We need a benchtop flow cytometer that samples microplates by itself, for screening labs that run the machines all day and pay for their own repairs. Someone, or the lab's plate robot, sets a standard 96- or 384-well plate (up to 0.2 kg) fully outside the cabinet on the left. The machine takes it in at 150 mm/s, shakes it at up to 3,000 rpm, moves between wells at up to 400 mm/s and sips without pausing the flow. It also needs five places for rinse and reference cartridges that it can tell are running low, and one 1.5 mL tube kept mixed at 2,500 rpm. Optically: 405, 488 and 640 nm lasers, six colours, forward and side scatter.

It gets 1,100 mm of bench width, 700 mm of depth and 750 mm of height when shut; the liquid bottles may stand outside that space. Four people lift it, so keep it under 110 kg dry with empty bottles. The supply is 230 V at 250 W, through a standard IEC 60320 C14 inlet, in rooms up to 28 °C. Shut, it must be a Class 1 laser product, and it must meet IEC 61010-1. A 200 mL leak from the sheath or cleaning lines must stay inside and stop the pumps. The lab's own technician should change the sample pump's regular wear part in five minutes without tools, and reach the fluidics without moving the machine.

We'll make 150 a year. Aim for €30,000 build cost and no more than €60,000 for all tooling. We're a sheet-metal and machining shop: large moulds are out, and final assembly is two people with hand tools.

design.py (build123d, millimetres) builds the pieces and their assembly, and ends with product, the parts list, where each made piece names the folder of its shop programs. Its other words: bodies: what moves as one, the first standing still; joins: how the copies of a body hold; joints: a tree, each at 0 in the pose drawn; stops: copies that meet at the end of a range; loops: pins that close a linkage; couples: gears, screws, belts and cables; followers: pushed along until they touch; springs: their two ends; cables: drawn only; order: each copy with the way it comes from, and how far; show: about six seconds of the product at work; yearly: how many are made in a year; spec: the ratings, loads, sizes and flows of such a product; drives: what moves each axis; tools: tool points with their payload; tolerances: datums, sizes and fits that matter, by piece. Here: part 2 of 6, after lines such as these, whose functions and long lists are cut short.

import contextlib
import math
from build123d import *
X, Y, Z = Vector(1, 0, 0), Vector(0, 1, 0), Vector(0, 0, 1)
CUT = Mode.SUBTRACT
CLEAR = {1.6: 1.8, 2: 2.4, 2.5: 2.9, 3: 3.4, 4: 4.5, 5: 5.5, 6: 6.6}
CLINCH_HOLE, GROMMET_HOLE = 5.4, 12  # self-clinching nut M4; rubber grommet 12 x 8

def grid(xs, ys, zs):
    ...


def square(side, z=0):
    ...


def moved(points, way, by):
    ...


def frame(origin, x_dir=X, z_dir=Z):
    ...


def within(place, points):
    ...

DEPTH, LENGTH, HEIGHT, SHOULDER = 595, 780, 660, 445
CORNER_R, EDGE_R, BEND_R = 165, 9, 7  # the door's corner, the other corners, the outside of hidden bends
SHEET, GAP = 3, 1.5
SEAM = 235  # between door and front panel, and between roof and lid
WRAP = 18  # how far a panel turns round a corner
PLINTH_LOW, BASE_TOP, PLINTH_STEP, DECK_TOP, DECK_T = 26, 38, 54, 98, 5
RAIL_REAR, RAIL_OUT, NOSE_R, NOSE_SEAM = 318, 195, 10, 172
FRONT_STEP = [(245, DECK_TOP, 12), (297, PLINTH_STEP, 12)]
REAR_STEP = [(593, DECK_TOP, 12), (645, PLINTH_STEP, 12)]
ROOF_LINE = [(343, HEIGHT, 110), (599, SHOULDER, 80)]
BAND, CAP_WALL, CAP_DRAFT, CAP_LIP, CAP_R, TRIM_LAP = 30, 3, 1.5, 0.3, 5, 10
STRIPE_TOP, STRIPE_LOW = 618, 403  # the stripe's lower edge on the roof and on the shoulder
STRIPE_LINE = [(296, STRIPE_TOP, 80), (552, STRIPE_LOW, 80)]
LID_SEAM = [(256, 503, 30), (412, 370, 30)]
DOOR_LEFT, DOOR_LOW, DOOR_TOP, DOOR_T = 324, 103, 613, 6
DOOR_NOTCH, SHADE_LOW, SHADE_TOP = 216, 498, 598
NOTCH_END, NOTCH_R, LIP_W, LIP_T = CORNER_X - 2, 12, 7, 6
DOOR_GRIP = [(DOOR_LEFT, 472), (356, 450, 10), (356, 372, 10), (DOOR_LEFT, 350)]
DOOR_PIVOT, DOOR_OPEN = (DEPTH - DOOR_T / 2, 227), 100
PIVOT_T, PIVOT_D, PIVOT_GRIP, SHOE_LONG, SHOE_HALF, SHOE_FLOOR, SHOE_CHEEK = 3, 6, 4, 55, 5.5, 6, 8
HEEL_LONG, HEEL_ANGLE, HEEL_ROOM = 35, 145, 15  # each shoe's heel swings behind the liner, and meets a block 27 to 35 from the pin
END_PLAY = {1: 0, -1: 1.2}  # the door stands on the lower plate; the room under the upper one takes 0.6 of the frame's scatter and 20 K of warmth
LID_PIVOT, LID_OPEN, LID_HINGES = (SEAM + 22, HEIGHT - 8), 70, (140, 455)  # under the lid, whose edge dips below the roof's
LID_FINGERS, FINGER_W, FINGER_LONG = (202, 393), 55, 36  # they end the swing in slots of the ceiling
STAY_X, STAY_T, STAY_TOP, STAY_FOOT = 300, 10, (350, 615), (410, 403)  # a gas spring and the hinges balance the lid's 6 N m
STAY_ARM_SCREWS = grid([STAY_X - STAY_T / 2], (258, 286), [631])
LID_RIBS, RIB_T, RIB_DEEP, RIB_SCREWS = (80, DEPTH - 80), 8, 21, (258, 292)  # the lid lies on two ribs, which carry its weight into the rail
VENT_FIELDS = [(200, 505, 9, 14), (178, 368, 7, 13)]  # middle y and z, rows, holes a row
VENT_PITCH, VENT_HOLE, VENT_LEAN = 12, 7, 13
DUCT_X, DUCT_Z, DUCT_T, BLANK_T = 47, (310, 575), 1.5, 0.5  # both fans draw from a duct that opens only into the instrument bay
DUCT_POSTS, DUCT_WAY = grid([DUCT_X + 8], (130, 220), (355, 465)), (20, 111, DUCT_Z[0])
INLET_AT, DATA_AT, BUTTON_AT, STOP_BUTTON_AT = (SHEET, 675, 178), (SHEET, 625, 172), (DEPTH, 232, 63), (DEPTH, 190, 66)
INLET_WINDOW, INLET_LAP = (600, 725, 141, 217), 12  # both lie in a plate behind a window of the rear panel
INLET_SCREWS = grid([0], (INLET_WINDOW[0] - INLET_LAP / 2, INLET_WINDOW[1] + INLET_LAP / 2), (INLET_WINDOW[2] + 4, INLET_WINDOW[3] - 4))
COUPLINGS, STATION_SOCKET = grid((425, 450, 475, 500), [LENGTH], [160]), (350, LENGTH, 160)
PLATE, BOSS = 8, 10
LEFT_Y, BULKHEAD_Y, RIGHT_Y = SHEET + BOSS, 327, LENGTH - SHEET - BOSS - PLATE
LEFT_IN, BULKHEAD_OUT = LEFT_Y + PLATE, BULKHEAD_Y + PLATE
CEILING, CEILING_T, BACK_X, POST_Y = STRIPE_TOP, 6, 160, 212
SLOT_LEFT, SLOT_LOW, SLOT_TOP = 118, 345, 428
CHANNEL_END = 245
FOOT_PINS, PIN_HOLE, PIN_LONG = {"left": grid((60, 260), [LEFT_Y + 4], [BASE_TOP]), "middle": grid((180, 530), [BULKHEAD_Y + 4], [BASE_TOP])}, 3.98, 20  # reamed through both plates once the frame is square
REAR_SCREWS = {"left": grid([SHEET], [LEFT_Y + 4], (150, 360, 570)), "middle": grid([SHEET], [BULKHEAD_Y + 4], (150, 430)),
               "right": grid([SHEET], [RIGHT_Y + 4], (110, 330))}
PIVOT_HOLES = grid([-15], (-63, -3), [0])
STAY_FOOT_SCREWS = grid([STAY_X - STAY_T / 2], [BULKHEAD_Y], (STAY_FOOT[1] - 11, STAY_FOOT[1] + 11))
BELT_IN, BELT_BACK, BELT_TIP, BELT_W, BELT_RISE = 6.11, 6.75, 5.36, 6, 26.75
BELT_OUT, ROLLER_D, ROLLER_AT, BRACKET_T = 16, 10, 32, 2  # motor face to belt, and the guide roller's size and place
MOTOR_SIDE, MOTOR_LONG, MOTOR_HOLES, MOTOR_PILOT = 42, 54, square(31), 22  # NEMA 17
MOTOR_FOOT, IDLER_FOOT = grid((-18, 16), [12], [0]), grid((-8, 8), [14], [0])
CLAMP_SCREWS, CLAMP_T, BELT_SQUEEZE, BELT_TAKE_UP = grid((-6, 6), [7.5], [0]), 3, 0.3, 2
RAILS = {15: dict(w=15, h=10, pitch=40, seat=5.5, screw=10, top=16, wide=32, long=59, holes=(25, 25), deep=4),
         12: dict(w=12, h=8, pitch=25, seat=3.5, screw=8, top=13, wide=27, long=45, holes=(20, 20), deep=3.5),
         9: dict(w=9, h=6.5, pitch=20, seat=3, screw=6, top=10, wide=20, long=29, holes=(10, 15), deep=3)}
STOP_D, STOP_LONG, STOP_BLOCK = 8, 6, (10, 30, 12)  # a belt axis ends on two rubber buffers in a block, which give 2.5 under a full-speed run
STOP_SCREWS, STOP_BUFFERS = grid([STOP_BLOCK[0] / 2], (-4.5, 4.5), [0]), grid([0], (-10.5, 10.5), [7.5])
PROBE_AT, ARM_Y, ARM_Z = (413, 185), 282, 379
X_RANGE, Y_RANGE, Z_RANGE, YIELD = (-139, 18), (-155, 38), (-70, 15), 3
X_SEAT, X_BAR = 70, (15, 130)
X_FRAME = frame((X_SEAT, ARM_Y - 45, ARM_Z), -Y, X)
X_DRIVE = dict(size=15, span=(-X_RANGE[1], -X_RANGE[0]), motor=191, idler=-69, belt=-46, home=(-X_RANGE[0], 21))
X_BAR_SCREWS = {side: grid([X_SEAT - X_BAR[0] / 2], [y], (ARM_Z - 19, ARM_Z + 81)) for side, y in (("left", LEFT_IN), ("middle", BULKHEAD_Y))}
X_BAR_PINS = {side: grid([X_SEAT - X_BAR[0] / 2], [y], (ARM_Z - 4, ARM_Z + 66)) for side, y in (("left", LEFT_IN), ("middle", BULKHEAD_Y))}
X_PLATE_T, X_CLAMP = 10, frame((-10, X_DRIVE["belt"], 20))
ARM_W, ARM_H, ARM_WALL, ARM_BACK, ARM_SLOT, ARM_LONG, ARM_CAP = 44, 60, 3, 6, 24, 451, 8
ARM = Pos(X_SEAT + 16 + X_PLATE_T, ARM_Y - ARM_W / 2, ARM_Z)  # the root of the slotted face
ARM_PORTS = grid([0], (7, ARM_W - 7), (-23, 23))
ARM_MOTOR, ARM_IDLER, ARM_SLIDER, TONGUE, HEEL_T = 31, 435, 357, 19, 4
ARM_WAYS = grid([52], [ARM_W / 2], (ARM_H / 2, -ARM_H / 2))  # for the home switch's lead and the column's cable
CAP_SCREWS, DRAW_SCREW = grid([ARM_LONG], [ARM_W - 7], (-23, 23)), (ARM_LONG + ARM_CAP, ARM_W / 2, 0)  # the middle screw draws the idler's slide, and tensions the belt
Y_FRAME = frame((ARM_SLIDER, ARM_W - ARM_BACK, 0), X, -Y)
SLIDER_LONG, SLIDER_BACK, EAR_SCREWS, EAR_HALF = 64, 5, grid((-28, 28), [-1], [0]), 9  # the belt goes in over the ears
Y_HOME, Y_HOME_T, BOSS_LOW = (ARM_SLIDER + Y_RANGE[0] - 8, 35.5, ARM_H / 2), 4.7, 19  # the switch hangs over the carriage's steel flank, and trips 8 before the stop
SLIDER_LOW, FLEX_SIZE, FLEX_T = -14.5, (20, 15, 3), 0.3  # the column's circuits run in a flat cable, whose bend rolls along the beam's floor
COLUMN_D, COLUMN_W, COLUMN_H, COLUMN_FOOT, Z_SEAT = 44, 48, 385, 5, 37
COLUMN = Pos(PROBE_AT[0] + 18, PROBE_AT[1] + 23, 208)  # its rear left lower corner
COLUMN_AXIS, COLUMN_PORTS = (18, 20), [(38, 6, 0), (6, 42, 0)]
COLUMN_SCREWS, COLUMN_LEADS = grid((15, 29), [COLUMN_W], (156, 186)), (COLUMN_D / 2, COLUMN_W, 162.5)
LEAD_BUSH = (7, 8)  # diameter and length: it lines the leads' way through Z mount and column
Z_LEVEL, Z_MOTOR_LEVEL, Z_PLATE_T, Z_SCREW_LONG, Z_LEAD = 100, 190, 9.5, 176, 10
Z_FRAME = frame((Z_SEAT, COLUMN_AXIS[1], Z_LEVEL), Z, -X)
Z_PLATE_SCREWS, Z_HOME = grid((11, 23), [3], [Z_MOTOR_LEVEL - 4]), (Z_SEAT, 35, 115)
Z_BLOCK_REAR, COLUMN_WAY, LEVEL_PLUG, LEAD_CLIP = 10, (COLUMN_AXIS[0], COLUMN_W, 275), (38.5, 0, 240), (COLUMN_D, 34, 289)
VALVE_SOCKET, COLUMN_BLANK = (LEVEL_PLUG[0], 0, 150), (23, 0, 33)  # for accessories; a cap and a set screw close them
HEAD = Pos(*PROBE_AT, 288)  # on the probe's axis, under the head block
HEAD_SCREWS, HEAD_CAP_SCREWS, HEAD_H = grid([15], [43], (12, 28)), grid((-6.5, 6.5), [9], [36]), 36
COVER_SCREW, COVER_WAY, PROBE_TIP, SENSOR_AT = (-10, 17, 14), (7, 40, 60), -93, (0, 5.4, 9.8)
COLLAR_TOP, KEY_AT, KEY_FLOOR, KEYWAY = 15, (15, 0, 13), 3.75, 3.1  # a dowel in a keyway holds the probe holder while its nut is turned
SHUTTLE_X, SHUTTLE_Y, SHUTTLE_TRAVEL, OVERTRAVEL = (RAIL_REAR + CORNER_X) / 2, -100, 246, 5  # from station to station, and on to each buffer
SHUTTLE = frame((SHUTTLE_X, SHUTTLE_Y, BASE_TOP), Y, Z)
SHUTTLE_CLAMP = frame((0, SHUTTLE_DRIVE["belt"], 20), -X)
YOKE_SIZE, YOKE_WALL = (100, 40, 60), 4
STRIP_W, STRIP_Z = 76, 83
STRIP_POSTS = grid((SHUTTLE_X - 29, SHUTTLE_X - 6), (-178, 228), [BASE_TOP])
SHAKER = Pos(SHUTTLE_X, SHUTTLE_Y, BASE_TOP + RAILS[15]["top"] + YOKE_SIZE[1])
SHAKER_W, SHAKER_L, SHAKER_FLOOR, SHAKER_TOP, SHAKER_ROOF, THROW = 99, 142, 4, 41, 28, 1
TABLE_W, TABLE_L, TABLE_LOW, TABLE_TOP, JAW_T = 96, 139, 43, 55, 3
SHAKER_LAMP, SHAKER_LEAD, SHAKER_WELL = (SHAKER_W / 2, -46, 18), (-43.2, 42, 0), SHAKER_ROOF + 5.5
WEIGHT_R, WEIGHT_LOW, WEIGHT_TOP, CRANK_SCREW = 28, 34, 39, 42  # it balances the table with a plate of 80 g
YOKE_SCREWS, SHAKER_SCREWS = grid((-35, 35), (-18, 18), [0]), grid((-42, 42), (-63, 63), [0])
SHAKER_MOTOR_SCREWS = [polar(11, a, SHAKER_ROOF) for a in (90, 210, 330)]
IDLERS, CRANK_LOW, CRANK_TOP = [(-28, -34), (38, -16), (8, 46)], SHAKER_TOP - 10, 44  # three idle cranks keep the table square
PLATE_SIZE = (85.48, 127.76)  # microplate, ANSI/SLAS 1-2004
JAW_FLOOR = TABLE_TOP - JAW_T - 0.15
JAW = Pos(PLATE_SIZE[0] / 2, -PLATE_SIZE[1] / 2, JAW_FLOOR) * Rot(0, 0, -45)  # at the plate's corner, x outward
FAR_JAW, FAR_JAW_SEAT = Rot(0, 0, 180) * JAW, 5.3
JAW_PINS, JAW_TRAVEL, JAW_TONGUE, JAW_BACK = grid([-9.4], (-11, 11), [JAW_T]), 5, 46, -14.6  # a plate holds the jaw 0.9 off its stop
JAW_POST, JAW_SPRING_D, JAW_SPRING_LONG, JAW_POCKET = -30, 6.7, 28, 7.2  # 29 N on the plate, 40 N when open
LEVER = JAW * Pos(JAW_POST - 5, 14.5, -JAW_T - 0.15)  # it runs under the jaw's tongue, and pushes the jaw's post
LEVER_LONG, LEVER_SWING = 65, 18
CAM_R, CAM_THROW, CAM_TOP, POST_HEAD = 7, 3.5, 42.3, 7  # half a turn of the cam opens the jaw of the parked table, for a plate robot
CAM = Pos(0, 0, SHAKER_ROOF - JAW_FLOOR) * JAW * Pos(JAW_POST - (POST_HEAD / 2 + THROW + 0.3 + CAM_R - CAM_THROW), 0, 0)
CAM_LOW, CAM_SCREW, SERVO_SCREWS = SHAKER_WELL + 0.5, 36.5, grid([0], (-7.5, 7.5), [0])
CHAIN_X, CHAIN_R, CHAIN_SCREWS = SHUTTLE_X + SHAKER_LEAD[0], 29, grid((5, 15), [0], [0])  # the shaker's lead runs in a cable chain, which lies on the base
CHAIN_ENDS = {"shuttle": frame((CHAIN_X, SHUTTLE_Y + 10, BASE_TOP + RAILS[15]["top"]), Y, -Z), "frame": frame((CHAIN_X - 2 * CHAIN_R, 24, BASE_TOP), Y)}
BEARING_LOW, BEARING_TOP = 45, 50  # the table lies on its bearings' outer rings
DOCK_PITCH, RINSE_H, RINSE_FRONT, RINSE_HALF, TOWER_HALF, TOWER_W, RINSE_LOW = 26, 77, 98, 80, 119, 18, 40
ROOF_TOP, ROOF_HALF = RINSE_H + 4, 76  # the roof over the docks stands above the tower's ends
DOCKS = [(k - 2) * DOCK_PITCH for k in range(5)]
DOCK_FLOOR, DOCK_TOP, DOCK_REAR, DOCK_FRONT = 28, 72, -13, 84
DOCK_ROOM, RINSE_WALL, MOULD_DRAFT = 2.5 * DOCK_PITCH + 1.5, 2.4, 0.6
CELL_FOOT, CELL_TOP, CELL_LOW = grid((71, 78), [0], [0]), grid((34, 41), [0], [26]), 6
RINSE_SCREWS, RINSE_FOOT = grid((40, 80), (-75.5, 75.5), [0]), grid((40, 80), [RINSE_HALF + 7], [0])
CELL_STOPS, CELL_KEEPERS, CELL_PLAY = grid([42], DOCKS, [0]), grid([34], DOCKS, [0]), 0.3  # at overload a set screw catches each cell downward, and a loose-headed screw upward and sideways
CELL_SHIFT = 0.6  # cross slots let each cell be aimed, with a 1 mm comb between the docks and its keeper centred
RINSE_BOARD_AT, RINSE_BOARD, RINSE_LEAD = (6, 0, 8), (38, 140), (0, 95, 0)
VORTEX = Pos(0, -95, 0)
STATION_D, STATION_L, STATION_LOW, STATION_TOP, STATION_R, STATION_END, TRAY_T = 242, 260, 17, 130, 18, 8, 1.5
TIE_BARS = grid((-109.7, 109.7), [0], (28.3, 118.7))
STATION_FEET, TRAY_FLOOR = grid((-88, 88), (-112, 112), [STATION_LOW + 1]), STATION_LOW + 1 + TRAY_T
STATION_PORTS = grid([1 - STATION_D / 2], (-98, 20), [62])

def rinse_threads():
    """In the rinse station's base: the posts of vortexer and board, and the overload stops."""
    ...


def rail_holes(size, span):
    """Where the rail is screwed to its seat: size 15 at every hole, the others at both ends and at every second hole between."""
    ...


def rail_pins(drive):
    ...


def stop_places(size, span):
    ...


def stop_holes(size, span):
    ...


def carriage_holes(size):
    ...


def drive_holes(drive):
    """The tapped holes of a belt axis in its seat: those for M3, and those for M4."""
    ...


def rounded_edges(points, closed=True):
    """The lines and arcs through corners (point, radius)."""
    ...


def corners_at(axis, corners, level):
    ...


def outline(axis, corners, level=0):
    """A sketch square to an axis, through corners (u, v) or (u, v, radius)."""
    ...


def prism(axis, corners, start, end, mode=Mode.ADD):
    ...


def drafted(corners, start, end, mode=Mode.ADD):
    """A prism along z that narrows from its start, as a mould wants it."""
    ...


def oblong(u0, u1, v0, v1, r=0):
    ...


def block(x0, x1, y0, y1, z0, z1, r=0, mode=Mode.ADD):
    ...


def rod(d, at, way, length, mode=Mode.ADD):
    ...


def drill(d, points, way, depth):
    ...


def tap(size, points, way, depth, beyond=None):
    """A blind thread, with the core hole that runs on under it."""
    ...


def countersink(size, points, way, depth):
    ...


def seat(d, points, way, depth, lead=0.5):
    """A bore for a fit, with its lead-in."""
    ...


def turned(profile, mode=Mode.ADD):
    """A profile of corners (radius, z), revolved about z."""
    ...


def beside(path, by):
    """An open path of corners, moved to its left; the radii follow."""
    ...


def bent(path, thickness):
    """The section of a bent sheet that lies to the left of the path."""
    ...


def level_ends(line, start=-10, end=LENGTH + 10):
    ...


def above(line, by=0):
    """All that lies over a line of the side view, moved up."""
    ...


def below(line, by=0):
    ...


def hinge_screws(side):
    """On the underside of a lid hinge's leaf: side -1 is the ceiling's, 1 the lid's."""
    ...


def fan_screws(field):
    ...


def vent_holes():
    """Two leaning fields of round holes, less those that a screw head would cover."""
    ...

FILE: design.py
def make_rear_panel():
    with BuildPart() as panel:
        prism("z", bent([(WRAP, LENGTH), (0, LENGTH, EDGE_R), (0, 0, EDGE_R), (WRAP, 0)], SHEET), PLINTH_STEP, STRIPE_TOP)
        prism("x", above(STRIPE_LINE, -0.5), -1, DEPTH, CUT)
        prism("x", below(REAR_STEP, GAP), -1, DEPTH, CUT)
        drill(VENT_HOLE, vent_holes(), X, SHEET)
        drill(CLEAR[4], [(0, y, z) for _, y, z in sum(REAR_SCREWS.values(), [])] + [p for field in VENT_FIELDS for p in fan_screws(field)], X, SHEET)
        prism("x", oblong(*INLET_WINDOW, 3), 0, SHEET, CUT)
        drill(CLEAR[3], INLET_SCREWS, X, SHEET)
    return panel.part


def make_inlet_plate():
    (y0, y1, z0, z1), (_, y, z) = INLET_WINDOW, INLET_AT
    with BuildPart() as plate:
        prism("x", oblong(y0 - INLET_LAP, y1 + INLET_LAP, z0 - 4, z1 + 4, 3), SHEET, 2 * SHEET)
        prism("x", oblong(y - 14, y + 14, z - 24, z + 24, 2), SHEET, 2 * SHEET, CUT)  # IEC 60320 C14 with switch
        drill(3, grid([SHEET], (y - 20, y + 20), [z]) + moved(INLET_SCREWS, X, SHEET), X, SHEET)
        drill(22.2, [DATA_AT], X, SHEET)
    return plate.part


def make_vent_blank():
    """Black foil behind the holes beside the fans, so that no air runs back through them."""
    with BuildPart() as blank:
        prism("x", oblong(58, BULKHEAD_Y - 1, DUCT_Z[0] + 5, DUCT_Z[1] - 5, 3), SHEET, SHEET + BLANK_T)
        drill(90, [(SHEET, y, z) for y, z, _, _ in VENT_FIELDS], X, BLANK_T)
        drill(CLEAR[4], [p for field in VENT_FIELDS for p in fan_screws(field)], X, SHEET + BLANK_T)
    return blank.part


def make_air_duct():
    (low, high), lip = DUCT_Z, SHEET + 1
    with BuildPart() as duct:
        prism("y", bent([(lip, low), (DUCT_X, low, 2 * DUCT_T), (DUCT_X, high, 2 * DUCT_T), (lip, high)], DUCT_T), LEFT_IN + 0.5, BULKHEAD_Y - 0.5)
        drill(CLEAR[4], DUCT_POSTS, -X, 10)
        drill(GROMMET_HOLE, [DUCT_WAY], Z, DUCT_T)
    return duct.part


def make_right_panel():
    with BuildPart() as panel:
        block(WRAP + 1, DEPTH - WRAP - 1, LENGTH - SHEET, LENGTH, PLINTH_STEP + GAP, STRIPE_LOW - 0.5)
        drill(12.2, COUPLINGS, -Y, SHEET)
        drill(16.2, [STATION_SOCKET], -Y, SHEET)
    return panel.part


FRONT_PATH = [(DEPTH, SEAM + 1), (DEPTH, LENGTH, EDGE_R), (DEPTH - WRAP, LENGTH)]


def make_front_panel():
    with BuildPart() as panel:
        prism("z", bent(FRONT_PATH, SHEET), PLINTH_STEP, STRIPE_TOP)
        prism("x", above(LID_SEAM, -GAP), 0, DEPTH + 1, CUT)
        prism("x", below(FRONT_STEP, GAP), 0, DEPTH + 1, CUT)
    return panel.part


def make_lid_fascia():
    with BuildPart() as fascia:
        prism("z", bent(FRONT_PATH, SHEET), DECK_TOP, STRIPE_TOP + 1)
        prism("x", below(LID_SEAM, GAP), 0, DEPTH + 1, CUT)
        prism("x", above(STRIPE_LINE), 0, DEPTH + 1, CUT)
    return fascia.part


def roof_form(inset, deep=BAND):
    """The roof's shape, inset from its outside, down to a depth under its top; it runs on past the seam."""
    lean = math.tan(math.radians(CAP_DRAFT))
    with BuildPart() as form:
        for z in (HEIGHT - deep, HEIGHT - inset):
            e = inset - CAP_LIP + (z - HEIGHT + BAND) * lean
            add(outline("z", [(e, e, EDGE_R - e), (DEPTH - e, e, CORNER_R - e), (DEPTH - e, SEAM + 40, 10), (e, SEAM + 40, 10)], z))
        loft(ruled=True)
        fillet(form.edges().group_by(Axis.Z)[-1], CAP_R - inset)
    return form.part


def make_roof():
    with BuildPart() as roof:
        add(roof_form(0))
        add(roof_form(CAP_WALL, BAND + 1), mode=CUT)
        block(-10, DEPTH + 10, SEAM - 1, LENGTH, 0, HEIGHT + 1, mode=CUT)
    return roof.part


def lid_form(inset, deep=BAND):
    """The lid's shape: one drafted section swept down the roof line, and closed at the right."""
    lean = math.tan(math.radians(CAP_DRAFT))
    low, high = (inset - CAP_LIP + (BAND - d) * lean for d in (deep, inset))
    section = [(low, HEIGHT - deep), (DEPTH - low, HEIGHT - deep), (DEPTH - high, HEIGHT - inset, CAP_R - inset), (high, HEIGHT - inset, CAP_R - inset)]
    with BuildPart() as end:
        for e, z in ((low, SHOULDER - deep), (high, SHOULDER - inset)):
            add(outline("z", [(e, 660, 10), (DEPTH - e, 660, 10), (DEPTH - e, LENGTH - e, EDGE_R - e), (e, LENGTH - e, EDGE_R - e)], z))
        loft(ruled=True)
        fillet(end.edges().group_by(Axis.Z)[-1], CAP_R - inset)
        block(-10, DEPTH + 10, 600, 720, 0, HEIGHT, mode=CUT)
    with BuildPart() as form:
        sweep(outline("y", section, SEAM - 40), Wire(rounded_edges(corners_at("x", level_ends(ROOF_LINE, SEAM - 40, 720), DEPTH / 2), False)))
        add(end.part)
    return form.part


def make_lid():
    with BuildPart() as lid:
        add(lid_form(0))
        add(lid_form(CAP_WALL, BAND + 1), mode=CUT)
        block(-10, DEPTH + 10, 0, SEAM + 1, 0, HEIGHT + 1, mode=CUT)
    return lid.part


def make_roof_trim():
    with BuildPart() as trim:
        prism("z", bent([(SHEET, SEAM - 1), (SHEET, SHEET, EDGE_R - SHEET), (DEPTH - SHEET, SHEET, CORNER_R - SHEET), (DEPTH - SHEET, SEAM - 1)], SHEET), STRIPE_TOP, HEIGHT - BAND + TRIM_LAP)
    return trim.part


def make_lid_trim():
    with BuildPart() as trim:
        prism("z", bent([(DEPTH - SHEET, SEAM + 1), (DEPTH - SHEET, LENGTH - SHEET, EDGE_R - SHEET), (SHEET, LENGTH - SHEET, EDGE_R - SHEET), (SHEET, SEAM + 1)], SHEET), DECK_TOP, HEIGHT)
        prism("x", above(ROOF_LINE, TRIM_LAP - BAND), 0, DEPTH, CUT)
        prism("x", below(STRIPE_LINE), 0, DEPTH - 2 * WRAP, CUT)
        prism("x", below(STRIPE_LINE, -12), 0, DEPTH, CUT)  # the front reaches down behind the fascia
        block(0, DEPTH, LENGTH - WRAP, LENGTH, 0, STRIPE_LOW, mode=CUT)
    return trim.part


def make_roof_post():
    with BuildPart() as post:
        turned([(0, 0), (8, 0), (8, HEIGHT - CAP_WALL - CEILING - CEILING_T), (0, HEIGHT - CAP_WALL - CEILING - CEILING_T)])
        tap(4, [(0, 0, 0)], Z, 12)
    return post.part


def make_lid_rail():
    top = HEIGHT - CAP_WALL
    with BuildPart() as rail:
        block(60, DEPTH - 60, SEAM + 9, SEAM + 65, top - 5, top, 5)
        for x in LID_HINGES:
            block(x - 22, x + 22, SEAM, LID_PIVOT[0] + 6, top - 5, top, 3, CUT)
        for x in LID_FINGERS:
            block(x - FINGER_W / 2, x + FINGER_W / 2, LID_PIVOT[0] - FINGER_LONG, LID_PIVOT[0], top - 5, top, 3)
        drill(4, [(x + u, LID_PIVOT[0] + v, top) for x in LID_HINGES for u, v, _ in hinge_screws(1)] + [(x, y, top) for x, y, _ in STAY_ARM_SCREWS], -Z, 5)
        drill(4, grid(LID_RIBS, RIB_SCREWS, [top]), -Z, 5)
    return rail.part


def make_lid_rib():
    top, line = HEIGHT - CAP_WALL, level_ends(ROOF_LINE, 250, 740)
    with BuildPart() as rib:
        prism("x", bent(beside(line, -CAP_WALL), -RIB_DEEP), -RIB_T / 2, RIB_T / 2)
        block(-RIB_T, RIB_T, SEAM, SEAM + 66, top - 5, top, mode=CUT)  # the rail's seat
        drill(CLEAR[4], grid([0], RIB_SCREWS, [top - RIB_DEEP]), Z, RIB_DEEP)
    return rib.part


def make_stay_arm():
    (y, z), top, low = STAY_TOP, HEIGHT - CAP_WALL - 5, STAY_ARM_SCREWS[0][2]
    with BuildPart() as arm:
        prism("x", [(250, top), (320, top, 30), (y + 7, low - 3, 20), (y + 7, z - 7, 7), (y - 7, z - 7, 7), (y - 7, low, 5), (250, low)], STAY_X - STAY_T, STAY_X)
        drill(CLEAR[4], STAY_ARM_SCREWS, Z, top - low)
        drill(6, [(STAY_X, y, z)], -X, STAY_T)
    return arm.part


def make_stay_bracket():
    y, z = STAY_FOOT
    with BuildPart() as bracket:
        prism("x", [(BULKHEAD_OUT, z - 18), (BULKHEAD_OUT + 15, z - 18, 10), (y + 8, z - 8, 7), (y + 8, z + 8, 7), (BULKHEAD_OUT + 15, z + 18, 10), (BULKHEAD_OUT, z + 18)], STAY_X - STAY_T, STAY_X)
        tap(4, moved(STAY_FOOT_SCREWS, Y, PLATE), Y, 10)
        drill(6, [(STAY_X, y, z)], -X, STAY_T)
    return bracket.part


DOOR_PATH = [(DOOR_LEFT, 0), (DEPTH, 0, CORNER_R), (DEPTH, DOOR_PIVOT[1] + 3)]


def pivot_levels(up):
    """From the deck (up is 1) or the ceiling (-1): a shoe's outer face, and the floor on which the door's edge lies."""
    return PIVOT_T + END_PLAY[up], PIVOT_T + END_PLAY[up] + SHOE_FLOOR


def make_door():
    with BuildPart() as door:
        prism("z", bent(DOOR_PATH, DOOR_T), DOOR_LOW, DOOR_TOP)
        prism("y", oblong(DOOR_LEFT - 20, NOTCH_END, 0, DOOR_NOTCH, NOTCH_R), -1, DOOR_T + 1, CUT)  # the shaker passes here
        prism("y", DOOR_GRIP, -1, DOOR_T + 1, CUT)
        for z0, z1 in ((0, DECK_TOP + pivot_levels(1)[1]), (CEILING - pivot_levels(-1)[1], HEIGHT)):
            block(DEPTH - 10, DEPTH + 1, DOOR_PIVOT[1] - SHOE_LONG, SEAM, z0, z1, mode=CUT)
    return door.part


def make_door_lip():
    with BuildPart() as lip:
        prism("y", bent(DOOR_GRIP, LIP_W), -LIP_T, 0)
    return lip.part


def make_notch_lip():
    with BuildPart() as lip:
        prism("y", bent([(DOOR_LEFT, DOOR_NOTCH), (NOTCH_END, DOOR_NOTCH, NOTCH_R), (NOTCH_END, DOOR_LOW)], LIP_W), -LIP_T, 0)
    return lip.part


def make_glare_shade():
    with BuildPart() as shade:
        prism("z", bent(beside(DOOR_PATH, DOOR_T), 1), SHADE_LOW, SHADE_TOP)
    return shade.part


def make_door_striker():
    with BuildPart() as striker:
        prism("y", oblong(330, 360, SHADE_TOP + 2, DOOR_TOP, 2), DOOR_T, DOOR_T + 2)
    return striker.part


def make_pivot_base(up):
    """50 N on the open door's edge put 570 N on the block and the pin, and 290 N on each screw, if one pivot takes it all."""
    face = placed(Rot(0, 0, HEEL_ANGLE + DOOR_OPEN), [(27, SHOE_HALF), (HEEL_LONG + 7, SHOE_HALF)])
    top = pivot_levels(up)[0] + PIVOT_GRIP
    with BuildPart() as base:
        prism("z", [(-21, -69, 3), (-9, -69, 3), (-3, -46, 3), (3, -20, 10), (SHOE_HALF - 0.5, 5, 4), (-21, 5, 3)], *sorted((0, up * PIVOT_T)))
        prism("z", [*face, (face[1][0], -46), (face[0][0], -46)], *sorted((0, up * top)))
        rod(PIVOT_D - 0.07, (0, 0, 0), Z * up, top)
        countersink(4, moved(PIVOT_HOLES, Z, up * PIVOT_T), -Z * up, PIVOT_T)
    return base.part


def make_pivot_shoe(up):
    """The door is bonded into its channel."""
    outer, floor = pivot_levels(up)
    tip, end = placed(Rot(0, 0, HEEL_ANGLE), [(HEEL_LONG, 1, 1), (HEEL_LONG, SHOE_HALF, 1)]), 0.5 - SHOE_LONG
    crook = -SHOE_HALF / math.tan(math.radians(270 - HEEL_ANGLE) / 2)
    with BuildPart() as shoe:
        prism("z", [(-SHOE_HALF, end), (SHOE_HALF, end), (SHOE_HALF, 3.6, SHOE_HALF), *tip, (-SHOE_HALF, crook, 12)], *sorted((up * outer, up * floor)))
        for side in (-1, 1):
            block(*sorted((side * (DOOR_T / 2 + 0.1), side * SHOE_HALF)), end, 0, *sorted((up * floor, up * (floor + SHOE_CHEEK))))
        seat(PIVOT_D, [(0, 0, up * outer)], Z * up, SHOE_FLOOR)
    return shoe.part


# ---------------------------------------------------------------- bottle station

def make_station_end():
    with BuildPart() as plate:
        prism("y", oblong(-STATION_D / 2, STATION_D / 2, STATION_LOW, STATION_TOP, STATION_R), -STATION_END, 0)
        countersink(4, moved(TIE_BARS, Y, -STATION_END), Y, STATION_END)
    return plate.part


def make_station_tray():
    side, low, top, r, half = STATION_D / 2 - 1, STATION_LOW + 1, STATION_TOP - 1, STATION_R - 1, STATION_L / 2 - STATION_END
    with BuildPart() as tray:
        prism("y", bent([(20 - side, top), (-side, top, r), (-side, low, r), (side, low, r), (side, top, r), (side - 20, top)], TRAY_T), -half, half)
        drill(CLEAR[4], STATION_FEET, Z, TRAY_T)
        drill(16.2, STATION_PORTS, X, TRAY_T)
    return tray.part


def make_tie_bar():
    half = STATION_L / 2 - STATION_END
    with BuildPart() as bar:
        rod(12, (0, 0, -half), Z, 2 * half)
        tap(4, [(0, 0, -half)], Z, 10)
        tap(4, [(0, 0, half)], -Z, 10)
    return bar.part


# ---------------------------------------------------------------- belt drives and sampler

ROLLER_RISE = BELT_RISE - BELT_BACK - ROLLER_D / 2


def make_motor_bracket():
    with BuildPart() as bracket:
        prism("x", bent([(-BELT_OUT, 50), (-BELT_OUT, 0, 2 * BRACKET_T), (20, 0)], BRACKET_T), -42, 24)
        drill(MOTOR_PILOT + 0.2, [(0, -BELT_OUT, BELT_RISE)], Y, BRACKET_T)
        drill(CLEAR[3], [(u, -BELT_OUT, BELT_RISE + v) for u, v, _ in MOTOR_HOLES], Y, BRACKET_T)
        drill(CLINCH_HOLE, [(-ROLLER_AT, -BELT_OUT, ROLLER_RISE)], Y, BRACKET_T)
        drill(CLEAR[4], MOTOR_FOOT, Z, BRACKET_T)
    return bracket.part


def make_idler_bracket():
    with BuildPart() as bracket:
        prism("x", bent([(-BELT_OUT, 36), (-BELT_OUT, 0, 2 * BRACKET_T), (20, 0)], BRACKET_T), -16, 16)
        drill(CLINCH_HOLE, [(0, -BELT_OUT, BELT_RISE)], Y, BRACKET_T)
        for x, y, _ in IDLER_FOOT:  # slots, to tension the belt
            block(x - 2.25 - BELT_TAKE_UP, x + 2.25 + BELT_TAKE_UP, y - 2.25, y + 2.25, 0, BRACKET_T, 2.25, CUT)
    return bracket.part


def make_belt_clamp():
    with BuildPart() as clamp:
        block(-10, 10, -3.4, 12, 0, CLAMP_T)
        block(-10, 10, -3.4, 3.4, 0, round(BELT_BACK - BELT_TIP - BELT_SQUEEZE, 1), mode=CUT)
        drill(CLEAR[3], CLAMP_SCREWS, Z, CLAMP_T)
    return clamp.part


def make_stop_block():
    long, wide, high = STOP_BLOCK
    with BuildPart() as stop:
        block(0, long, -wide / 2, wide / 2, 0, high)
        countersink(3, moved(STOP_SCREWS, Z, high), -Z, high)
        drill(3, STOP_BUFFERS, X, long)
    return stop.part


def make_x_beam():
    with BuildPart() as beam:
        block(X_SEAT - X_BAR[0], X_SEAT, LEFT_IN, BULKHEAD_Y, SLOT_LOW, SLOT_LOW + X_BAR[1])
        for size, holes in zip((3, 4), drive_holes(X_DRIVE)):
            tap(size, within(X_FRAME, holes), -X, 10)
        drill(2.98, within(X_FRAME, rail_pins(X_DRIVE)), -X, X_BAR[0])
        for side, way in (("left", Y), ("middle", -Y)):
            tap(4, X_BAR_SCREWS[side], way, 14)
            drill(PIN_HOLE, X_BAR_PINS[side], way, PIN_LONG - PLATE + 2)
        tap(4, DUCT_POSTS, X, 8)
    return beam.part


def make_x_plate():
    low = RAILS[15]["top"]
    with BuildPart() as plate:
        block(-67, 22, -ARM_H / 2, ARM_H / 2, low, low + X_PLATE_T, 3)
        prism("z", [(-32, 0), (-32, -ARM_H / 2), (-25, -ARM_H / 2, 6), (-25, -52, 3), (5, -52, 3), (5, -ARM_H / 2, 6), (12, -ARM_H / 2), (12, 0)], low, low + 4)
        drill(CLEAR[3], carriage_holes(15), Z, X_PLATE_T)
        drill(6.5, moved(carriage_holes(15), Z, 4), Z, X_PLATE_T)
        drill(CLEAR[4], within(X_FRAME.inverse() * ARM, ARM_PORTS), -Z, X_PLATE_T)
        drill(3, within(X_CLAMP, CLAMP_SCREWS), -Z, 4)
    return plate.part


def arm_section():
    h, inside = ARM_H / 2, ARM_H / 2 - ARM_WALL
    half = [(ARM_W, h, 2), (0, h, 2), (0, ARM_SLOT / 2, 0.5), (ARM_WALL, ARM_SLOT / 2, 0.5), (ARM_WALL, BOSS_LOW, 0.5), (13, BOSS_LOW, 1), (13, inside, 1),
            (ARM_W - 12, inside, 1), (ARM_W - 12, BOSS_LOW, 1), (ARM_W - ARM_BACK, BOSS_LOW, 0.5)]
    return half + [(y, -z, r) for y, z, r in half[::-1]]


def make_y_beam():
    with BuildPart() as beam:
        prism("x", arm_section(), 0, ARM_LONG)
        tap(4, ARM_PORTS, X, 12)
        tap(4, CAP_SCREWS, -X, 10)
        drill(3, within(Y_FRAME, rail_holes(12, Y_RANGE) + stop_holes(12, Y_RANGE)), Y, ARM_BACK)
        countersink(3, [Y_HOME], -Z, ARM_H / 2 - BOSS_LOW)
        drill(6.5, [(ARM_SLIDER + p.X, p.Y, ARM_H / 2) for p in within(Y_CLAMP, CLAMP_SCREWS)], -Z, ARM_H / 2 - BOSS_LOW)  # for the belt clamp's screws
        drill(4, [(ARM_MOTOR + ROLLER_AT, ARM_W - ARM_BACK, BELT_BACK + ROLLER_D / 2)], Y, ARM_BACK)
        drill(CLEAR[3], [(ARM_MOTOR + u, 0, v) for u, v, _ in MOTOR_HOLES], Y, ARM_WALL)
        drill(6.5, [(ARM_MOTOR + u, ARM_W - ARM_BACK, v) for u, v, _ in MOTOR_HOLES], Y, ARM_BACK)  # for the driver
        for at, way in zip(ARM_WAYS, (-Z, Z)):
            drill(GROMMET_HOLE, [at], way, ARM_WALL)
    return beam.part


def make_y_end_cap():
    h = ARM_H / 2
    with BuildPart() as cap:
        prism("x", [(-2, -h, 2), (ARM_W, -h, 2), (ARM_W + 2.5, 0, 150), (ARM_W, h, 2), (-2, h, 2)], ARM_LONG, ARM_LONG + ARM_CAP)
        countersink(4, moved(CAP_SCREWS, X, ARM_CAP), -X, ARM_CAP)
        drill(CLEAR[3], [DRAW_SCREW], -X, ARM_CAP)
        drill(6.5, [DRAW_SCREW], -X, 2)
    return cap.part


def make_y_idler_slide():
    """It runs in the beam's slot, and the belt's pull keeps its flange on the beam's face. The belt passes between its heel and the idler."""
    end, half = ARM_LONG - BELT_TAKE_UP, ARM_SLOT / 2
    with BuildPart() as slide:
        block(end - TONGUE, end, -2, 0, -half - 1.5, half + 1.5)
        block(end - TONGUE, end, 0, 2, 0.1 - half, half - 0.1)
        block(end - HEEL_T, end, 2, DRAW_SCREW[1] + 5, -8, 8)
        drill(4, [(ARM_IDLER, -2, 0)], Y, 4)
        drill(3, [(end, *DRAW_SCREW[1:])], -X, HEEL_T)
    return slide.part


Y_CLAMP = frame((0, BELT_OUT, BELT_TIP - 0.01), -X)


def make_y_slider():
    back, half = ARM_W - ARM_BACK - RAILS[12]["top"], SLIDER_LONG / 2
    with BuildPart() as slider:
        side = [(half, -1), (half, 10.5), (half - 8, 10.5, 5.5), (half - 8, back)]  # it stays clear of the idler
        prism("z", side + [(-x, *rest) for x, *rest in side[::-1]], -4.6, Y_CLAMP.position.Z)
        block(8 - half, half - 8, back - SLIDER_BACK, back, SLIDER_LOW, -SLIDER_LOW)
        for x in (-half, half - 14):
            block(x, x + 14, -1, 3.8, -EAR_HALF, EAR_HALF)
        countersink(3, [(u, back - SLIDER_BACK, v) for u, v, _ in carriage_holes(12)], Y, SLIDER_BACK)
        drill(3, within(Y_CLAMP, CLAMP_SCREWS), -Z, 10)
        drill(3, EAR_SCREWS, Y, 13)
    return slider.part


def make_z_mount():
    x, z = COLUMN_D / 2, ARM_Z - COLUMN.position.Z
    with BuildPart() as plate:
        prism("y", oblong(x - SLIDER_LONG / 2, x + SLIDER_LONG / 2, z - 11, z + 11, 2), COLUMN_W, COLUMN_W + SHEET)
        prism("y", oblong(2, COLUMN_D - 2, z - 22, z + 22, 2), COLUMN_W, COLUMN_W + SHEET)
        countersink(3, moved(COLUMN_SCREWS, Y, SHEET), -Y, SHEET)
        drill(CLEAR[3], [(x + u, COLUMN_W, z) for u, _, _ in EAR_SCREWS], Y, SHEET)
        drill(LEAD_BUSH[0] + 0.5, [COLUMN_LEADS], Y, SHEET)
    return plate.part


def column_section():
    d, w = COLUMN_D, COLUMN_W
    flutes = [corner for x in (16.5, 30) for corner in ((x - 0.8, 0), (x - 0.8, 1), (x + 0.8, 1), (x + 0.8, 0))]
    return [(0, 14, 0.5), (0, 0, 2), *flutes, (d, 0, 3), (d, w, 3), (0, w, 2), (0, 26, 0.5), (3, 26, 0.5), (3, 39, 0.5), (9, 39, 1), (9, w - 5, 1),
            (Z_SEAT, w - 5, 1), (Z_SEAT, 9, 0.5), (d - 9.5, 9, 1), (d - 9.5, 3, 0.5), (3, 3, 0.2), (3, 14, 0.5)]


def make_z_column():
    with BuildPart() as column:
        prism("z", column_section(), 0, COLUMN_H)
        tap(3, COLUMN_PORTS, Z, 8)
        tap(3, moved(COLUMN_PORTS, Z, COLUMN_H), -Z, 8)
        tap(3, within(Z_FRAME, rail_holes(9, Z_RANGE) + stop_places(9, Z_RANGE)) + [Z_HOME], X, 4.6, 0.9)
        drill(6, [(0, *Z_HOME[1:])], X, 3)  # for the driver
        drill(3, COLUMN_SCREWS, -Y, 5)
        countersink(3, moved(Z_PLATE_SCREWS, Y, -3), Y, 3)
        drill(GROMMET_HOLE, [COLUMN_WAY], -Y, 5)  # the probe's leads
        drill(LEAD_BUSH[0], [COLUMN_LEADS], -Y, 5)  # the leads from the flat cable
        drill(3.9, [LEVEL_PLUG, VALVE_SOCKET], Y, 6)  # the level sensing lead's plug, and the blanking cap
        drill(3, [COLUMN_BLANK], Y, 3)
    return column.part


def make_column_foot():
    x, y, _ = HEAD.position - COLUMN.position
    with BuildPart() as foot:
        prism("z", [(COLUMN_D, 0, 3), (COLUMN_D, COLUMN_W, 3), (0, COLUMN_W, 2), (0, 14, 4), (x - 11, y + 1, 6), (x + 1, y - 10, 6), (9, 0, 4)], -COLUMN_FOOT, 0)
        countersink(3, moved(COLUMN_PORTS, Z, -COLUMN_FOOT), Z, COLUMN_FOOT)
        seat(6, [(x, y, 0)], -Z, COLUMN_FOOT, 0.3)
    return foot.part


def make_column_cap():
    with BuildPart() as cap:
        block(0, COLUMN_D, 0, COLUMN_W, 0, 2, 3)
        drill(CLEAR[3], COLUMN_PORTS, Z, 2)
    return cap.part

def make_probe_guide():
    with BuildPart() as guide:
        turned([(0.9, -6.5), (2.8, -6.5), (3.12, -5.4), (3.03, -5), (3.03, 0), (5, 0), (5, 5.5), (4.5, 6), (0.9, 6)])  # its barb lies under the foot
    return guide.part


def make_z_motor_plate():
    centre = (*COLUMN_AXIS, Z_MOTOR_LEVEL)
    with BuildPart() as plate:
        block(3.3, 33.5, 3, 37, Z_MOTOR_LEVEL - Z_PLATE_T, Z_MOTOR_LEVEL, 1)
        drill(MOTOR_PILOT + 0.1, [centre], -Z, 2.2)
        drill(12, [centre], -Z, Z_PLATE_T)
        drill(CLEAR[2.5], within(Pos(centre), square(23)), -Z, Z_PLATE_T)  # NEMA 11
        tap(3, Z_PLATE_SCREWS, Y, 6, 1)
    return plate.part


def make_z_block():
    front, (x, y) = Z_SEAT - RAILS[9]["top"], COLUMN_AXIS
    with BuildPart() as slide:
        block(Z_BLOCK_REAR, front, y - 11, y + 11, -14, 14)
        block(-3, Z_BLOCK_REAR, y - 4.5, y + 4.5, -14, 14)
        drill(CLEAR[3], [(front, y + v, u) for u, v, _ in carriage_holes(9)], -X, front - Z_BLOCK_REAR)
        tap(8, [(x, y, 14)], -Z, 10, 18)
        tap(3, [(-3, y, -8), (-3, y, 8)], X, 9)
    return slide.part


def make_head_block():
    with BuildPart() as head:
        prism("z", [(-10, -8, 4), (15, -8, 4), (15, 48), (10, 48), (10, 24, 5), (-10, 24, 4)], 0, HEAD_H)
        drill(6.05, [(0, 0, 0)], Z, 8)
        drill(10.5, [(0, 0, HEAD_H)], -Z, HEAD_H - 8)
        tap(3, HEAD_CAP_SCREWS, -Z, 8)
        drill(CLEAR[3], HEAD_SCREWS, -X, 5)
        tap(3, [COVER_SCREW], X, 6)
        drill(2.98, [KEY_AT], -X, 11)
        drill(3.05, [(0, 24, SENSOR_AT[2])], -Y, 20)  # the sensor faces the holder's collar
    return head.part


def make_head_cap():
    with BuildPart() as cap:
        block(-10, 11, -8, 14, 0, 2, 3)
        drill(6.3, [(0, 0, 0)], Z, 2)
        drill(CLEAR[3], moved(HEAD_CAP_SCREWS, Z, -HEAD_H), Z, 2)
    return cap.part


def make_probe_holder():
    stop = HEAD_H - YIELD
    with BuildPart() as holder:
        turned([(1, -1), (2.6, -1), (3, -0.6), (3, 8), (5, 8), (5, COLLAR_TOP), (KEY_FLOOR, COLLAR_TOP), (KEY_FLOOR, stop), (3, stop), (3, 47.6), (2.6, 48), (1, 48)])
        block(KEY_FLOOR, 6, -KEYWAY / 2, KEYWAY / 2, 7, COLLAR_TOP + 1, mode=CUT)
        drill(3.8, [(0, 0, -1)], Z, 37)
        tap(4, [(0, 0, 48)], -Z, 5, 2)  # the ferrule seats on its floor
    return holder.part


def make_probe_spring():
    with BuildPart() as spring:
        turned(oblong(4.2, 4.8, 0, HEAD_H - COLLAR_TOP))
    return spring.part


def make_head_cover():
    with BuildPart() as cover:
        prism("x", [(-12, -2), (53, -2), (53, 60), (26, 60, 20), (-12, 44)], -15, 17.4)
        fillet([e for e in cover.edges() if e.center().Z > 0 and not (e.bounding_box().size.X > 1 and 0 < e.center().Y < 50)], 3.5)
        prism("x", [(-9.5, -3), (50.5, -3), (50.5, 57.5), (26.5, 57.5), (-9.5, 42.3)], -12.5, 15.4, CUT)
        rod(9, (-13, *COVER_SCREW[1:]), X, 3)
        countersink(3, [(-15, *COVER_SCREW[1:])], X, 5)
        block(14, 19, 37.5, 48.5, -3, 35, mode=CUT)  # the Z block's arm
        drill(11.5, [(0, 0, 30)], Z, 40)
        drill(7, [COVER_WAY], -Z, 5)  # the sensor's lead
    return cover.part


# ---------------------------------------------------------------- shuttle and shaker

def make_yoke():
    wide, high, long = YOKE_SIZE
    bolts = within(SHAKER.inverse() * SHUTTLE, carriage_holes(15))
    clamp = within(SHAKER.inverse() * SHUTTLE * SHUTTLE_CLAMP, CLAMP_SCREWS)
    with BuildPart() as yoke:
        prism("y", oblong(-wide / 2, wide / 2, -high, 0), -long / 2, long / 2)
        prism("y", oblong(YOKE_WALL - wide / 2, wide / 2 - YOKE_WALL, YOKE_WALL - high, -YOKE_WALL), -long / 2, long / 2, CUT)
        drill(CLEAR[3], bolts, Z, YOKE_WALL)
        drill(3, clamp, -Z, YOKE_WALL)
        drill(3, within(SHAKER.inverse() * CHAIN_ENDS["shuttle"], CHAIN_SCREWS), Z, YOKE_WALL)
        drill(6.5, [(p.X, p.Y, 0) for p in bolts + clamp], -Z, YOKE_WALL)  # for the driver
        drill(4, YOKE_SCREWS, -Z, YOKE_WALL)
    return yoke.part


def make_cover_strip():
    with BuildPart() as strip:
        block(SHUTTLE_X - STRIP_W / 2, SHUTTLE_X + STRIP_W / 2, 5 - RAIL_OUT, CHANNEL_END - 1, STRIP_Z, STRIP_Z + SHEET, 3)
        countersink(3, moved(STRIP_POSTS, Z, STRIP_Z + SHEET - BASE_TOP), -Z, SHEET)
    return strip.part


def make_shaker_floor():
    with BuildPart() as floor:
        block(-SHAKER_W / 2, SHAKER_W / 2, -SHAKER_L / 2, SHAKER_L / 2, 0, SHAKER_FLOOR, 4)
        drill(CLEAR[4], YOKE_SCREWS, Z, SHAKER_FLOOR)
        drill(3, SHAKER_SCREWS, Z, SHAKER_FLOOR)
        drill(6, [SHAKER_LEAD], Z, SHAKER_FLOOR)
    return floor.part


def make_shaker_housing():
    w, l = SHAKER_W / 2, SHAKER_L / 2
    with BuildPart() as housing:
        block(-w, w, -l, l, SHAKER_FLOOR, SHAKER_TOP, 4)
        block(-36, 36, 4 - l, l - 4, SHAKER_FLOOR, SHAKER_ROOF, 8, CUT)
        block(6 - w, w - 6, -56, 56, SHAKER_FLOOR, SHAKER_ROOF, 8, CUT)
        block(2.5 - w, 0, 28, 56, SHAKER_FLOOR, SHAKER_ROOF, 8, CUT)  # room for the lead
        for side in (-1, 1):  # room for a plate robot's fingers
            block(side * (w + 2) - 5, side * (w + 2) + 5, -9, 9, SHAKER_TOP - 18, SHAKER_TOP, 3.5, CUT)
        drill(2 * WEIGHT_R + 3, [(0, 0, SHAKER_WELL)], Z, SHAKER_TOP - SHAKER_WELL)
        drill(26, [CAM.position + Z * (SHAKER_WELL - SHAKER_ROOF)], Z, SHAKER_TOP - SHAKER_WELL)
        prism("z", placed(JAW, oblong(JAW_POST - 10, JAW_POST + JAW_TRAVEL + 6, -5.5, 5.5, 4)), SHAKER_WELL, SHAKER_TOP, CUT)  # the jaw post's way
        drill(12.2, [(0, 0, SHAKER_ROOF)], Z, 10)
        drill(5, [CAM.position], Z, 10)
        countersink(3, moved(SHAKER_MOTOR_SCREWS + within(CAM, SERVO_SCREWS), Z, SHAKER_WELL - SHAKER_ROOF), -Z, 6)
        seat(15.99, [(x, y, SHAKER_TOP) for x, y in IDLERS], -Z, SHAKER_TOP - CRANK_LOW)  # two 688 bearings each, 16 N7
        drill(14, [(x, y, CRANK_LOW) for x, y in IDLERS], -Z, 1)
        drill(CLEAR[3], SHAKER_SCREWS, Z, SHAKER_TOP)
        drill(6.5, moved(SHAKER_SCREWS, Z, SHAKER_TOP), -Z, 5.5)
        drill(3.05, [SHAKER_LAMP], -X, 7)
    return housing.part


def placed(place, corners):
    return [(*tuple((place * Pos(c[0], c[1])).position)[:2], *c[2:]) for c in corners]


def make_shaker_table():
    with BuildPart() as table:
        block(-TABLE_W / 2, TABLE_W / 2, -TABLE_L / 2, TABLE_L / 2, TABLE_LOW, TABLE_TOP, 5)
        for jaw in (JAW, FAR_JAW):
            prism("z", placed(jaw, [(20, -30), (20, 30), (JAW_BACK, 30), (JAW_BACK, 5.15), (-JAW_TONGUE - 3, 5.15, 3.5), (-JAW_TONGUE - 3, -5.15, 3.5), (JAW_BACK, -5.15), (JAW_BACK, -30)]), JAW_FLOOR, TABLE_TOP, CUT)
        prism("z", placed(LEVER, [(-3.05, 0), (-3.05, -LEVER_LONG - 10)]) + placed(LEVER * Rot(0, 0, LEVER_SWING), [(3.05, -LEVER_LONG - 10), (3.05, 0)]), LEVER.position.Z, TABLE_TOP, CUT)
        end, half = JAW_POST + 2 + JAW_SPRING_LONG, JAW_SPRING_D / 2 + 0.2
        for pocket in (oblong(JAW_POST - 3, end, -half, half, 1.6), oblong(end - 3.6, end, -5.2, 5.2, 1.6)):  # the spring's bed, and its flat seat
            prism("z", placed(JAW, pocket), JAW_FLOOR - JAW_POCKET, JAW_FLOOR, CUT)
        prism("z", placed(JAW, oblong(JAW_POST - 2, JAW_POST + 2.1 + JAW_TRAVEL, -2.2, 2.2, 1.9)), TABLE_LOW, JAW_FLOOR, CUT)
        drill(CLEAR[3], within(FAR_JAW, [(JAW_POST, 0, 0)]), -Z, FAR_JAW_SEAT)
        drill(6.5, within(FAR_JAW, [(JAW_POST, 0, -FAR_JAW_SEAT)]), -Z, 5)
        drill(10, [LEVER.position], Z, 10)
        seat(15.98, [(x, y, TABLE_LOW) for x, y in [(0, 0), *IDLERS]], Z, BEARING_TOP - TABLE_LOW)  # a 688 bearing in the middle, 16 P7, and three rubber sleeves
        drill(14, [(0, 0, TABLE_TOP)], -Z, TABLE_TOP - BEARING_TOP)
        drill(11, [(x, y, TABLE_TOP) for x, y in IDLERS], -Z, TABLE_TOP - BEARING_TOP)
        block(-17, 14, -TABLE_L / 2 - 5, 7 - TABLE_L / 2, TABLE_LOW, TABLE_LOW + 4.5, 4.5, CUT)  # room for a fingertip under the lever
        drill(2.98, [LEVER.position], -Z, 10)
    return table.part


def make_table_top():
    w, l = TABLE_W / 2 - 1, TABLE_L / 2 - 1
    near = [(PLATE_SIZE[0] / 2 - 21, -l, 2), (PLATE_SIZE[0] / 2 - 17, 3 - PLATE_SIZE[1] / 2, 2), (PLATE_SIZE[0] / 2 - 3, 17 - PLATE_SIZE[1] / 2, 2), (w, 21 - PLATE_SIZE[1] / 2, 2), (w, l, 4)]
    with BuildPart() as top:
        prism("z", near + [(-x, -y, r) for x, y, r in near], 0, 1)
    return top.part


SPIGOT, PIN_FIT, SEAT_8, JOURNAL = 11.04, 2.52, 8.006, 7.99  # pressed into counterweight and jaw; a bearing seat, k5; the table lifts off the journal, g5


def make_eccentric():
    """The floor of its bore stands on the end of the motor's shaft. Its shoulder stays clear of the bearing, so that the idle cranks alone carry the table."""
    with BuildPart() as eccentric:
        turned([(0, WEIGHT_LOW), (5.2, WEIGHT_LOW), (SPIGOT / 2, WEIGHT_LOW + 0.4), (SPIGOT / 2, WEIGHT_TOP), (6.5, WEIGHT_TOP), (6.5, 44.3), (5, 44.3), (5, BEARING_LOW - 0.3),
                (JOURNAL / 2, BEARING_LOW - 0.3), (JOURNAL / 2, BEARING_TOP - 0.4), (3.6, BEARING_TOP), (0, BEARING_TOP)])
        drill(6.02, [(-THROW, 0, WEIGHT_LOW)], Z, CRANK_TOP - WEIGHT_LOW)
        drill(3, [(6.5, 0, CRANK_SCREW)], -X, 7.5)
    return eccentric.part


def make_counterweight():
    with BuildPart() as weight:
        rod(2 * WEIGHT_R, (-THROW, 0, WEIGHT_LOW), Z, WEIGHT_TOP - WEIGHT_LOW)
        block(-THROW, WEIGHT_R, -WEIGHT_R, WEIGHT_R, WEIGHT_LOW, WEIGHT_TOP, mode=CUT)
        rod(20, (0, 0, WEIGHT_LOW), Z, WEIGHT_TOP - WEIGHT_LOW)
        seat(11, [(0, 0, WEIGHT_TOP)], -Z, WEIGHT_TOP - WEIGHT_LOW, 0.3)
    return weight.part


def make_idler_eccentric():
    """It turns in two ball bearings in the housing; a shoulder screw is its crank pin."""
    with BuildPart() as eccentric:
        turned([(0, CRANK_LOW), (3.6, CRANK_LOW), (SEAT_8 / 2, CRANK_LOW + 0.4), (SEAT_8 / 2, SHAKER_TOP), (5, SHAKER_TOP), (5, CRANK_TOP), (0, CRANK_TOP)])
        tap(3, [(THROW, 0, CRANK_TOP)], -Z, 7)
        drill(1.5, [(-5, 0, (SHAKER_TOP + TABLE_LOW) / 2)], X, 3)  # a pin holds it here while the screw is tightened
    return eccentric.part


def make_jaw_cam():
    with BuildPart() as cam:
        turned([(0, CAM_LOW), (CAM_R, CAM_LOW), (CAM_R, CAM_TOP - 0.3), (CAM_R - 0.3, CAM_TOP), (0, CAM_TOP)])
        drill(4.02, [(CAM_THROW, 0, CAM_LOW)], Z, CAM_TOP - CAM_LOW)
        drill(3, [(-CAM_R, 0, CAM_SCREW)], X, CAM_R + CAM_THROW)
    return cam.part


def make_gripper_jaw():
    half = [(-9.2, 16.2, 2), (JAW_BACK + 0.3, 11.1, 2), (-11, 5, 1), (-JAW_TONGUE, 5, 5)]
    with BuildPart() as jaw:
        prism("z", [(7, 0, 4), *half, *[(x, -y, r) for x, y, r in half[::-1]]], 0, JAW_T)
        drill(3, [(JAW_POST, 0, JAW_T)], -Z, JAW_T)
        drill(2.5, JAW_PINS, -Z, JAW_T)
    return jaw.part


def make_gripper_pin():
    with BuildPart() as pin:
        turned([(0, -2.8), (1, -2.8), (PIN_FIT / 2, -2.4), (PIN_FIT / 2, 0), (2, 0), (2, 0.8), (1.3, 0.8), (1.9, 11), (1.4, 11.5), (0, 11.5)])
    return pin.part


def make_jaw_spring():
    with BuildPart() as spring:
        turned(oblong(JAW_SPRING_D / 2 - 1, JAW_SPRING_D / 2, 0, JAW_SPRING_LONG))
    return spring.part


def make_release_lever():
    with BuildPart() as lever:
        block(-3, 3, -LEVER_LONG, 0, 0, JAW_T, 2)
        rod(9, (0, 0, 0), Z, JAW_T)
        drill(3.1, [(0, 0, 0)], Z, JAW_T)
    return lever.part


# ---------------------------------------------------------------- rinse station

def rinse_plan():
    half = [(RINSE_FRONT, RINSE_HALF, 2), (TOWER_W, RINSE_HALF, 1), (TOWER_W, TOWER_HALF, 12), (-TOWER_W, TOWER_HALF, 12)]
    return half + [(x, -y, r) for x, y, r in half[::-1]]


def make_rinse_base():
    with BuildPart() as base:
        prism("z", rinse_plan(), 0, SHEET)
        block(30, 90, 0, RINSE_HALF + 14, 0, SHEET, 5)  # the tab that is screwed to the deck
        drill(CLEAR[4], RINSE_FOOT, Z, SHEET)
        drill(CLEAR[3], RINSE_SCREWS, Z, SHEET)
        for x, y in [(x, y) for x, _, _ in CELL_FOOT for y in DOCKS]:
            block(x - 1.7, x + 1.7, y - 1.7 - CELL_SHIFT, y + 1.7 + CELL_SHIFT, 0, SHEET, 1.7, CUT)
        drill(3, rinse_threads(), Z, SHEET)
        drill(3 + 2 * CELL_PLAY, CELL_KEEPERS, Z, SHEET)
        drill(GROMMET_HOLE, [RINSE_LEAD], Z, SHEET)
    return base.part


def rinse_form(inset):
    """Tower and apron, inset from the outside."""
    front = [(RINSE_FRONT + 0.2, 0), (RINSE_FRONT, 16, 8), (RINSE_FRONT - 6, RINSE_LOW, 4), (TOWER_W + 3, RINSE_LOW, 12), (TOWER_W + 2.8, 56), (0, 56)]
    with BuildPart() as form:
        prism("y", [(0, 0), *beside(front, inset)], -RINSE_HALF, RINSE_HALF)
        drafted(oblong(2, RINSE_FRONT + 5, inset - RINSE_HALF, RINSE_HALF - inset), SHEET, RINSE_H, Mode.INTERSECT)
        drafted(oblong(inset - TOWER_W, TOWER_W - inset, inset - TOWER_HALF, TOWER_HALF - inset, 12 - inset), SHEET, RINSE_H - inset)
        drafted(oblong(inset - TOWER_W, TOWER_W - inset, inset - ROOF_HALF, ROOF_HALF - inset), SHEET, ROOF_TOP - inset)
    return form.part


def rinse_skin():
    with BuildPart() as skin:
        add(rinse_form(0))
        prism("y", [(RINSE_FRONT - 1.5, 19), (RINSE_FRONT + 1, 19), (RINSE_FRONT + 1, 35), (RINSE_FRONT - 4.7, 35)], -DOCK_ROOM, DOCK_ROOM, CUT)  # the legend's recess
    return skin.part


def make_rinse_housing():
    with BuildPart() as housing:
        add(rinse_skin())
        add(rinse_form(RINSE_WALL), mode=CUT)
        drafted(oblong(0, DOCK_FRONT + 2, -DOCK_ROOM, DOCK_ROOM), SHEET, ROOF_TOP - RINSE_WALL, CUT)
        for x, y, _ in RINSE_SCREWS:
            with Locations((x, y, SHEET)):
                Cone(2.5, 2.85, RINSE_LOW - SHEET - 2, align=(Align.CENTER, Align.CENTER, Align.MIN))
        drill(2.3, RINSE_SCREWS, Z, 11)
        drill(6, [(0, y, ROOF_TOP) for y in DOCKS], -Z, RINSE_WALL)
        drill(1.5, grid([-5.5], (DOCKS[0], DOCKS[-1]), [ROOF_TOP]), -Z, 0.5)  # the probe is taught on these
        drill(20, within(VORTEX, [(0, 0, RINSE_H)]), -Z, RINSE_WALL)
        prism("z", [(-8, -108, 1.5), (0, -116, 2), (8, -108, 1.5)], RINSE_H - RINSE_WALL, RINSE_H, CUT)  # pocket for the tube's cap
    return housing.part


DOCK_WALL, SPRING_SCREW = DOCK_REAR + 3.8, 64


def dock_windows():
    """Under the roof and the heel's catch, the floor is open for the mould's core."""
    for x0, x1, top in ((DOCK_WALL - 0.42, 11.5, DOCK_TOP - 2.5), (DOCK_FRONT - 4, DOCK_FRONT - 1.9, RINSE_LOW - 2)):
        with BuildPart() as window:
            drafted(oblong(x0, x1, -9.5, 9.5), DOCK_FLOOR, top)
        yield window.part


def make_dock(drilled=True):
    half, windows = DOCK_PITCH / 2 - 0.5, list(dock_windows())
    with BuildPart() as dock:
        drafted(oblong(DOCK_REAR, DOCK_FRONT, -half, half), DOCK_FLOOR, RINSE_LOW)
        drafted(oblong(DOCK_WALL - 0.6, DOCK_FRONT - 2, 1.9 - half, half - 1.9), RINSE_LOW, DOCK_FLOOR + 2.8, CUT)
        block(DOCK_FRONT - 3.5, DOCK_FRONT - 1, -9, 9, RINSE_LOW - 2, RINSE_LOW)  # holds the cartridge's heel
        drafted(oblong(DOCK_REAR, 10.5, -9, 9), DOCK_FLOOR, DOCK_TOP)
        for window in windows:
            add(window, mode=CUT)
        block(30, 45, -6, 6, CELL_TOP[0][2], DOCK_FLOOR)
        drill(6, [(0, 0, DOCK_TOP)], -Z, 2.5)
        countersink(3, moved(CELL_TOP, Z, 5), -Z, 5)
        if drilled:
            drill(3, [(DOCK_REAR, 0, SPRING_SCREW)], X, 5)  # heat-set insert M2
    return dock.part


def make_dock_floor():
    """Solvent-bonded under the core's windows, it makes the dock a tight tray for 15 mL of drips."""
    half = DOCK_PITCH / 2 - 0.5
    with BuildPart() as floor:
        block(DOCK_REAR, DOCK_FRONT, -half, half, DOCK_FLOOR - 1, DOCK_FLOOR, 1)
        block(29.5, 45.5, -6.5, 6.5, DOCK_FLOOR - 1, DOCK_FLOOR, 0.5, CUT)
    return floor.part


def make_dock_spring():
    """It stands free until a cartridge is pushed in, and then presses that under the heel's catch: 3 mm of travel take 5 N."""
    with BuildPart() as spring:
        prism("y", bent([(DOCK_WALL, 68), (DOCK_WALL, 61, 2), (DOCK_WALL + 6.5, 42, 2), (DOCK_WALL + 4.5, 38)], 0.3), -7, 7)
        drill(CLEAR[2], [(DOCK_WALL, 0, SPRING_SCREW)], X, 1)
    return spring.part


def make_cell_pad():
    with BuildPart() as pad:
        block(65.5, 83.5, -6, 6, SHEET, CELL_LOW, 1)
        drill(CLEAR[3], CELL_FOOT, Z, CELL_LOW)
    return pad.part
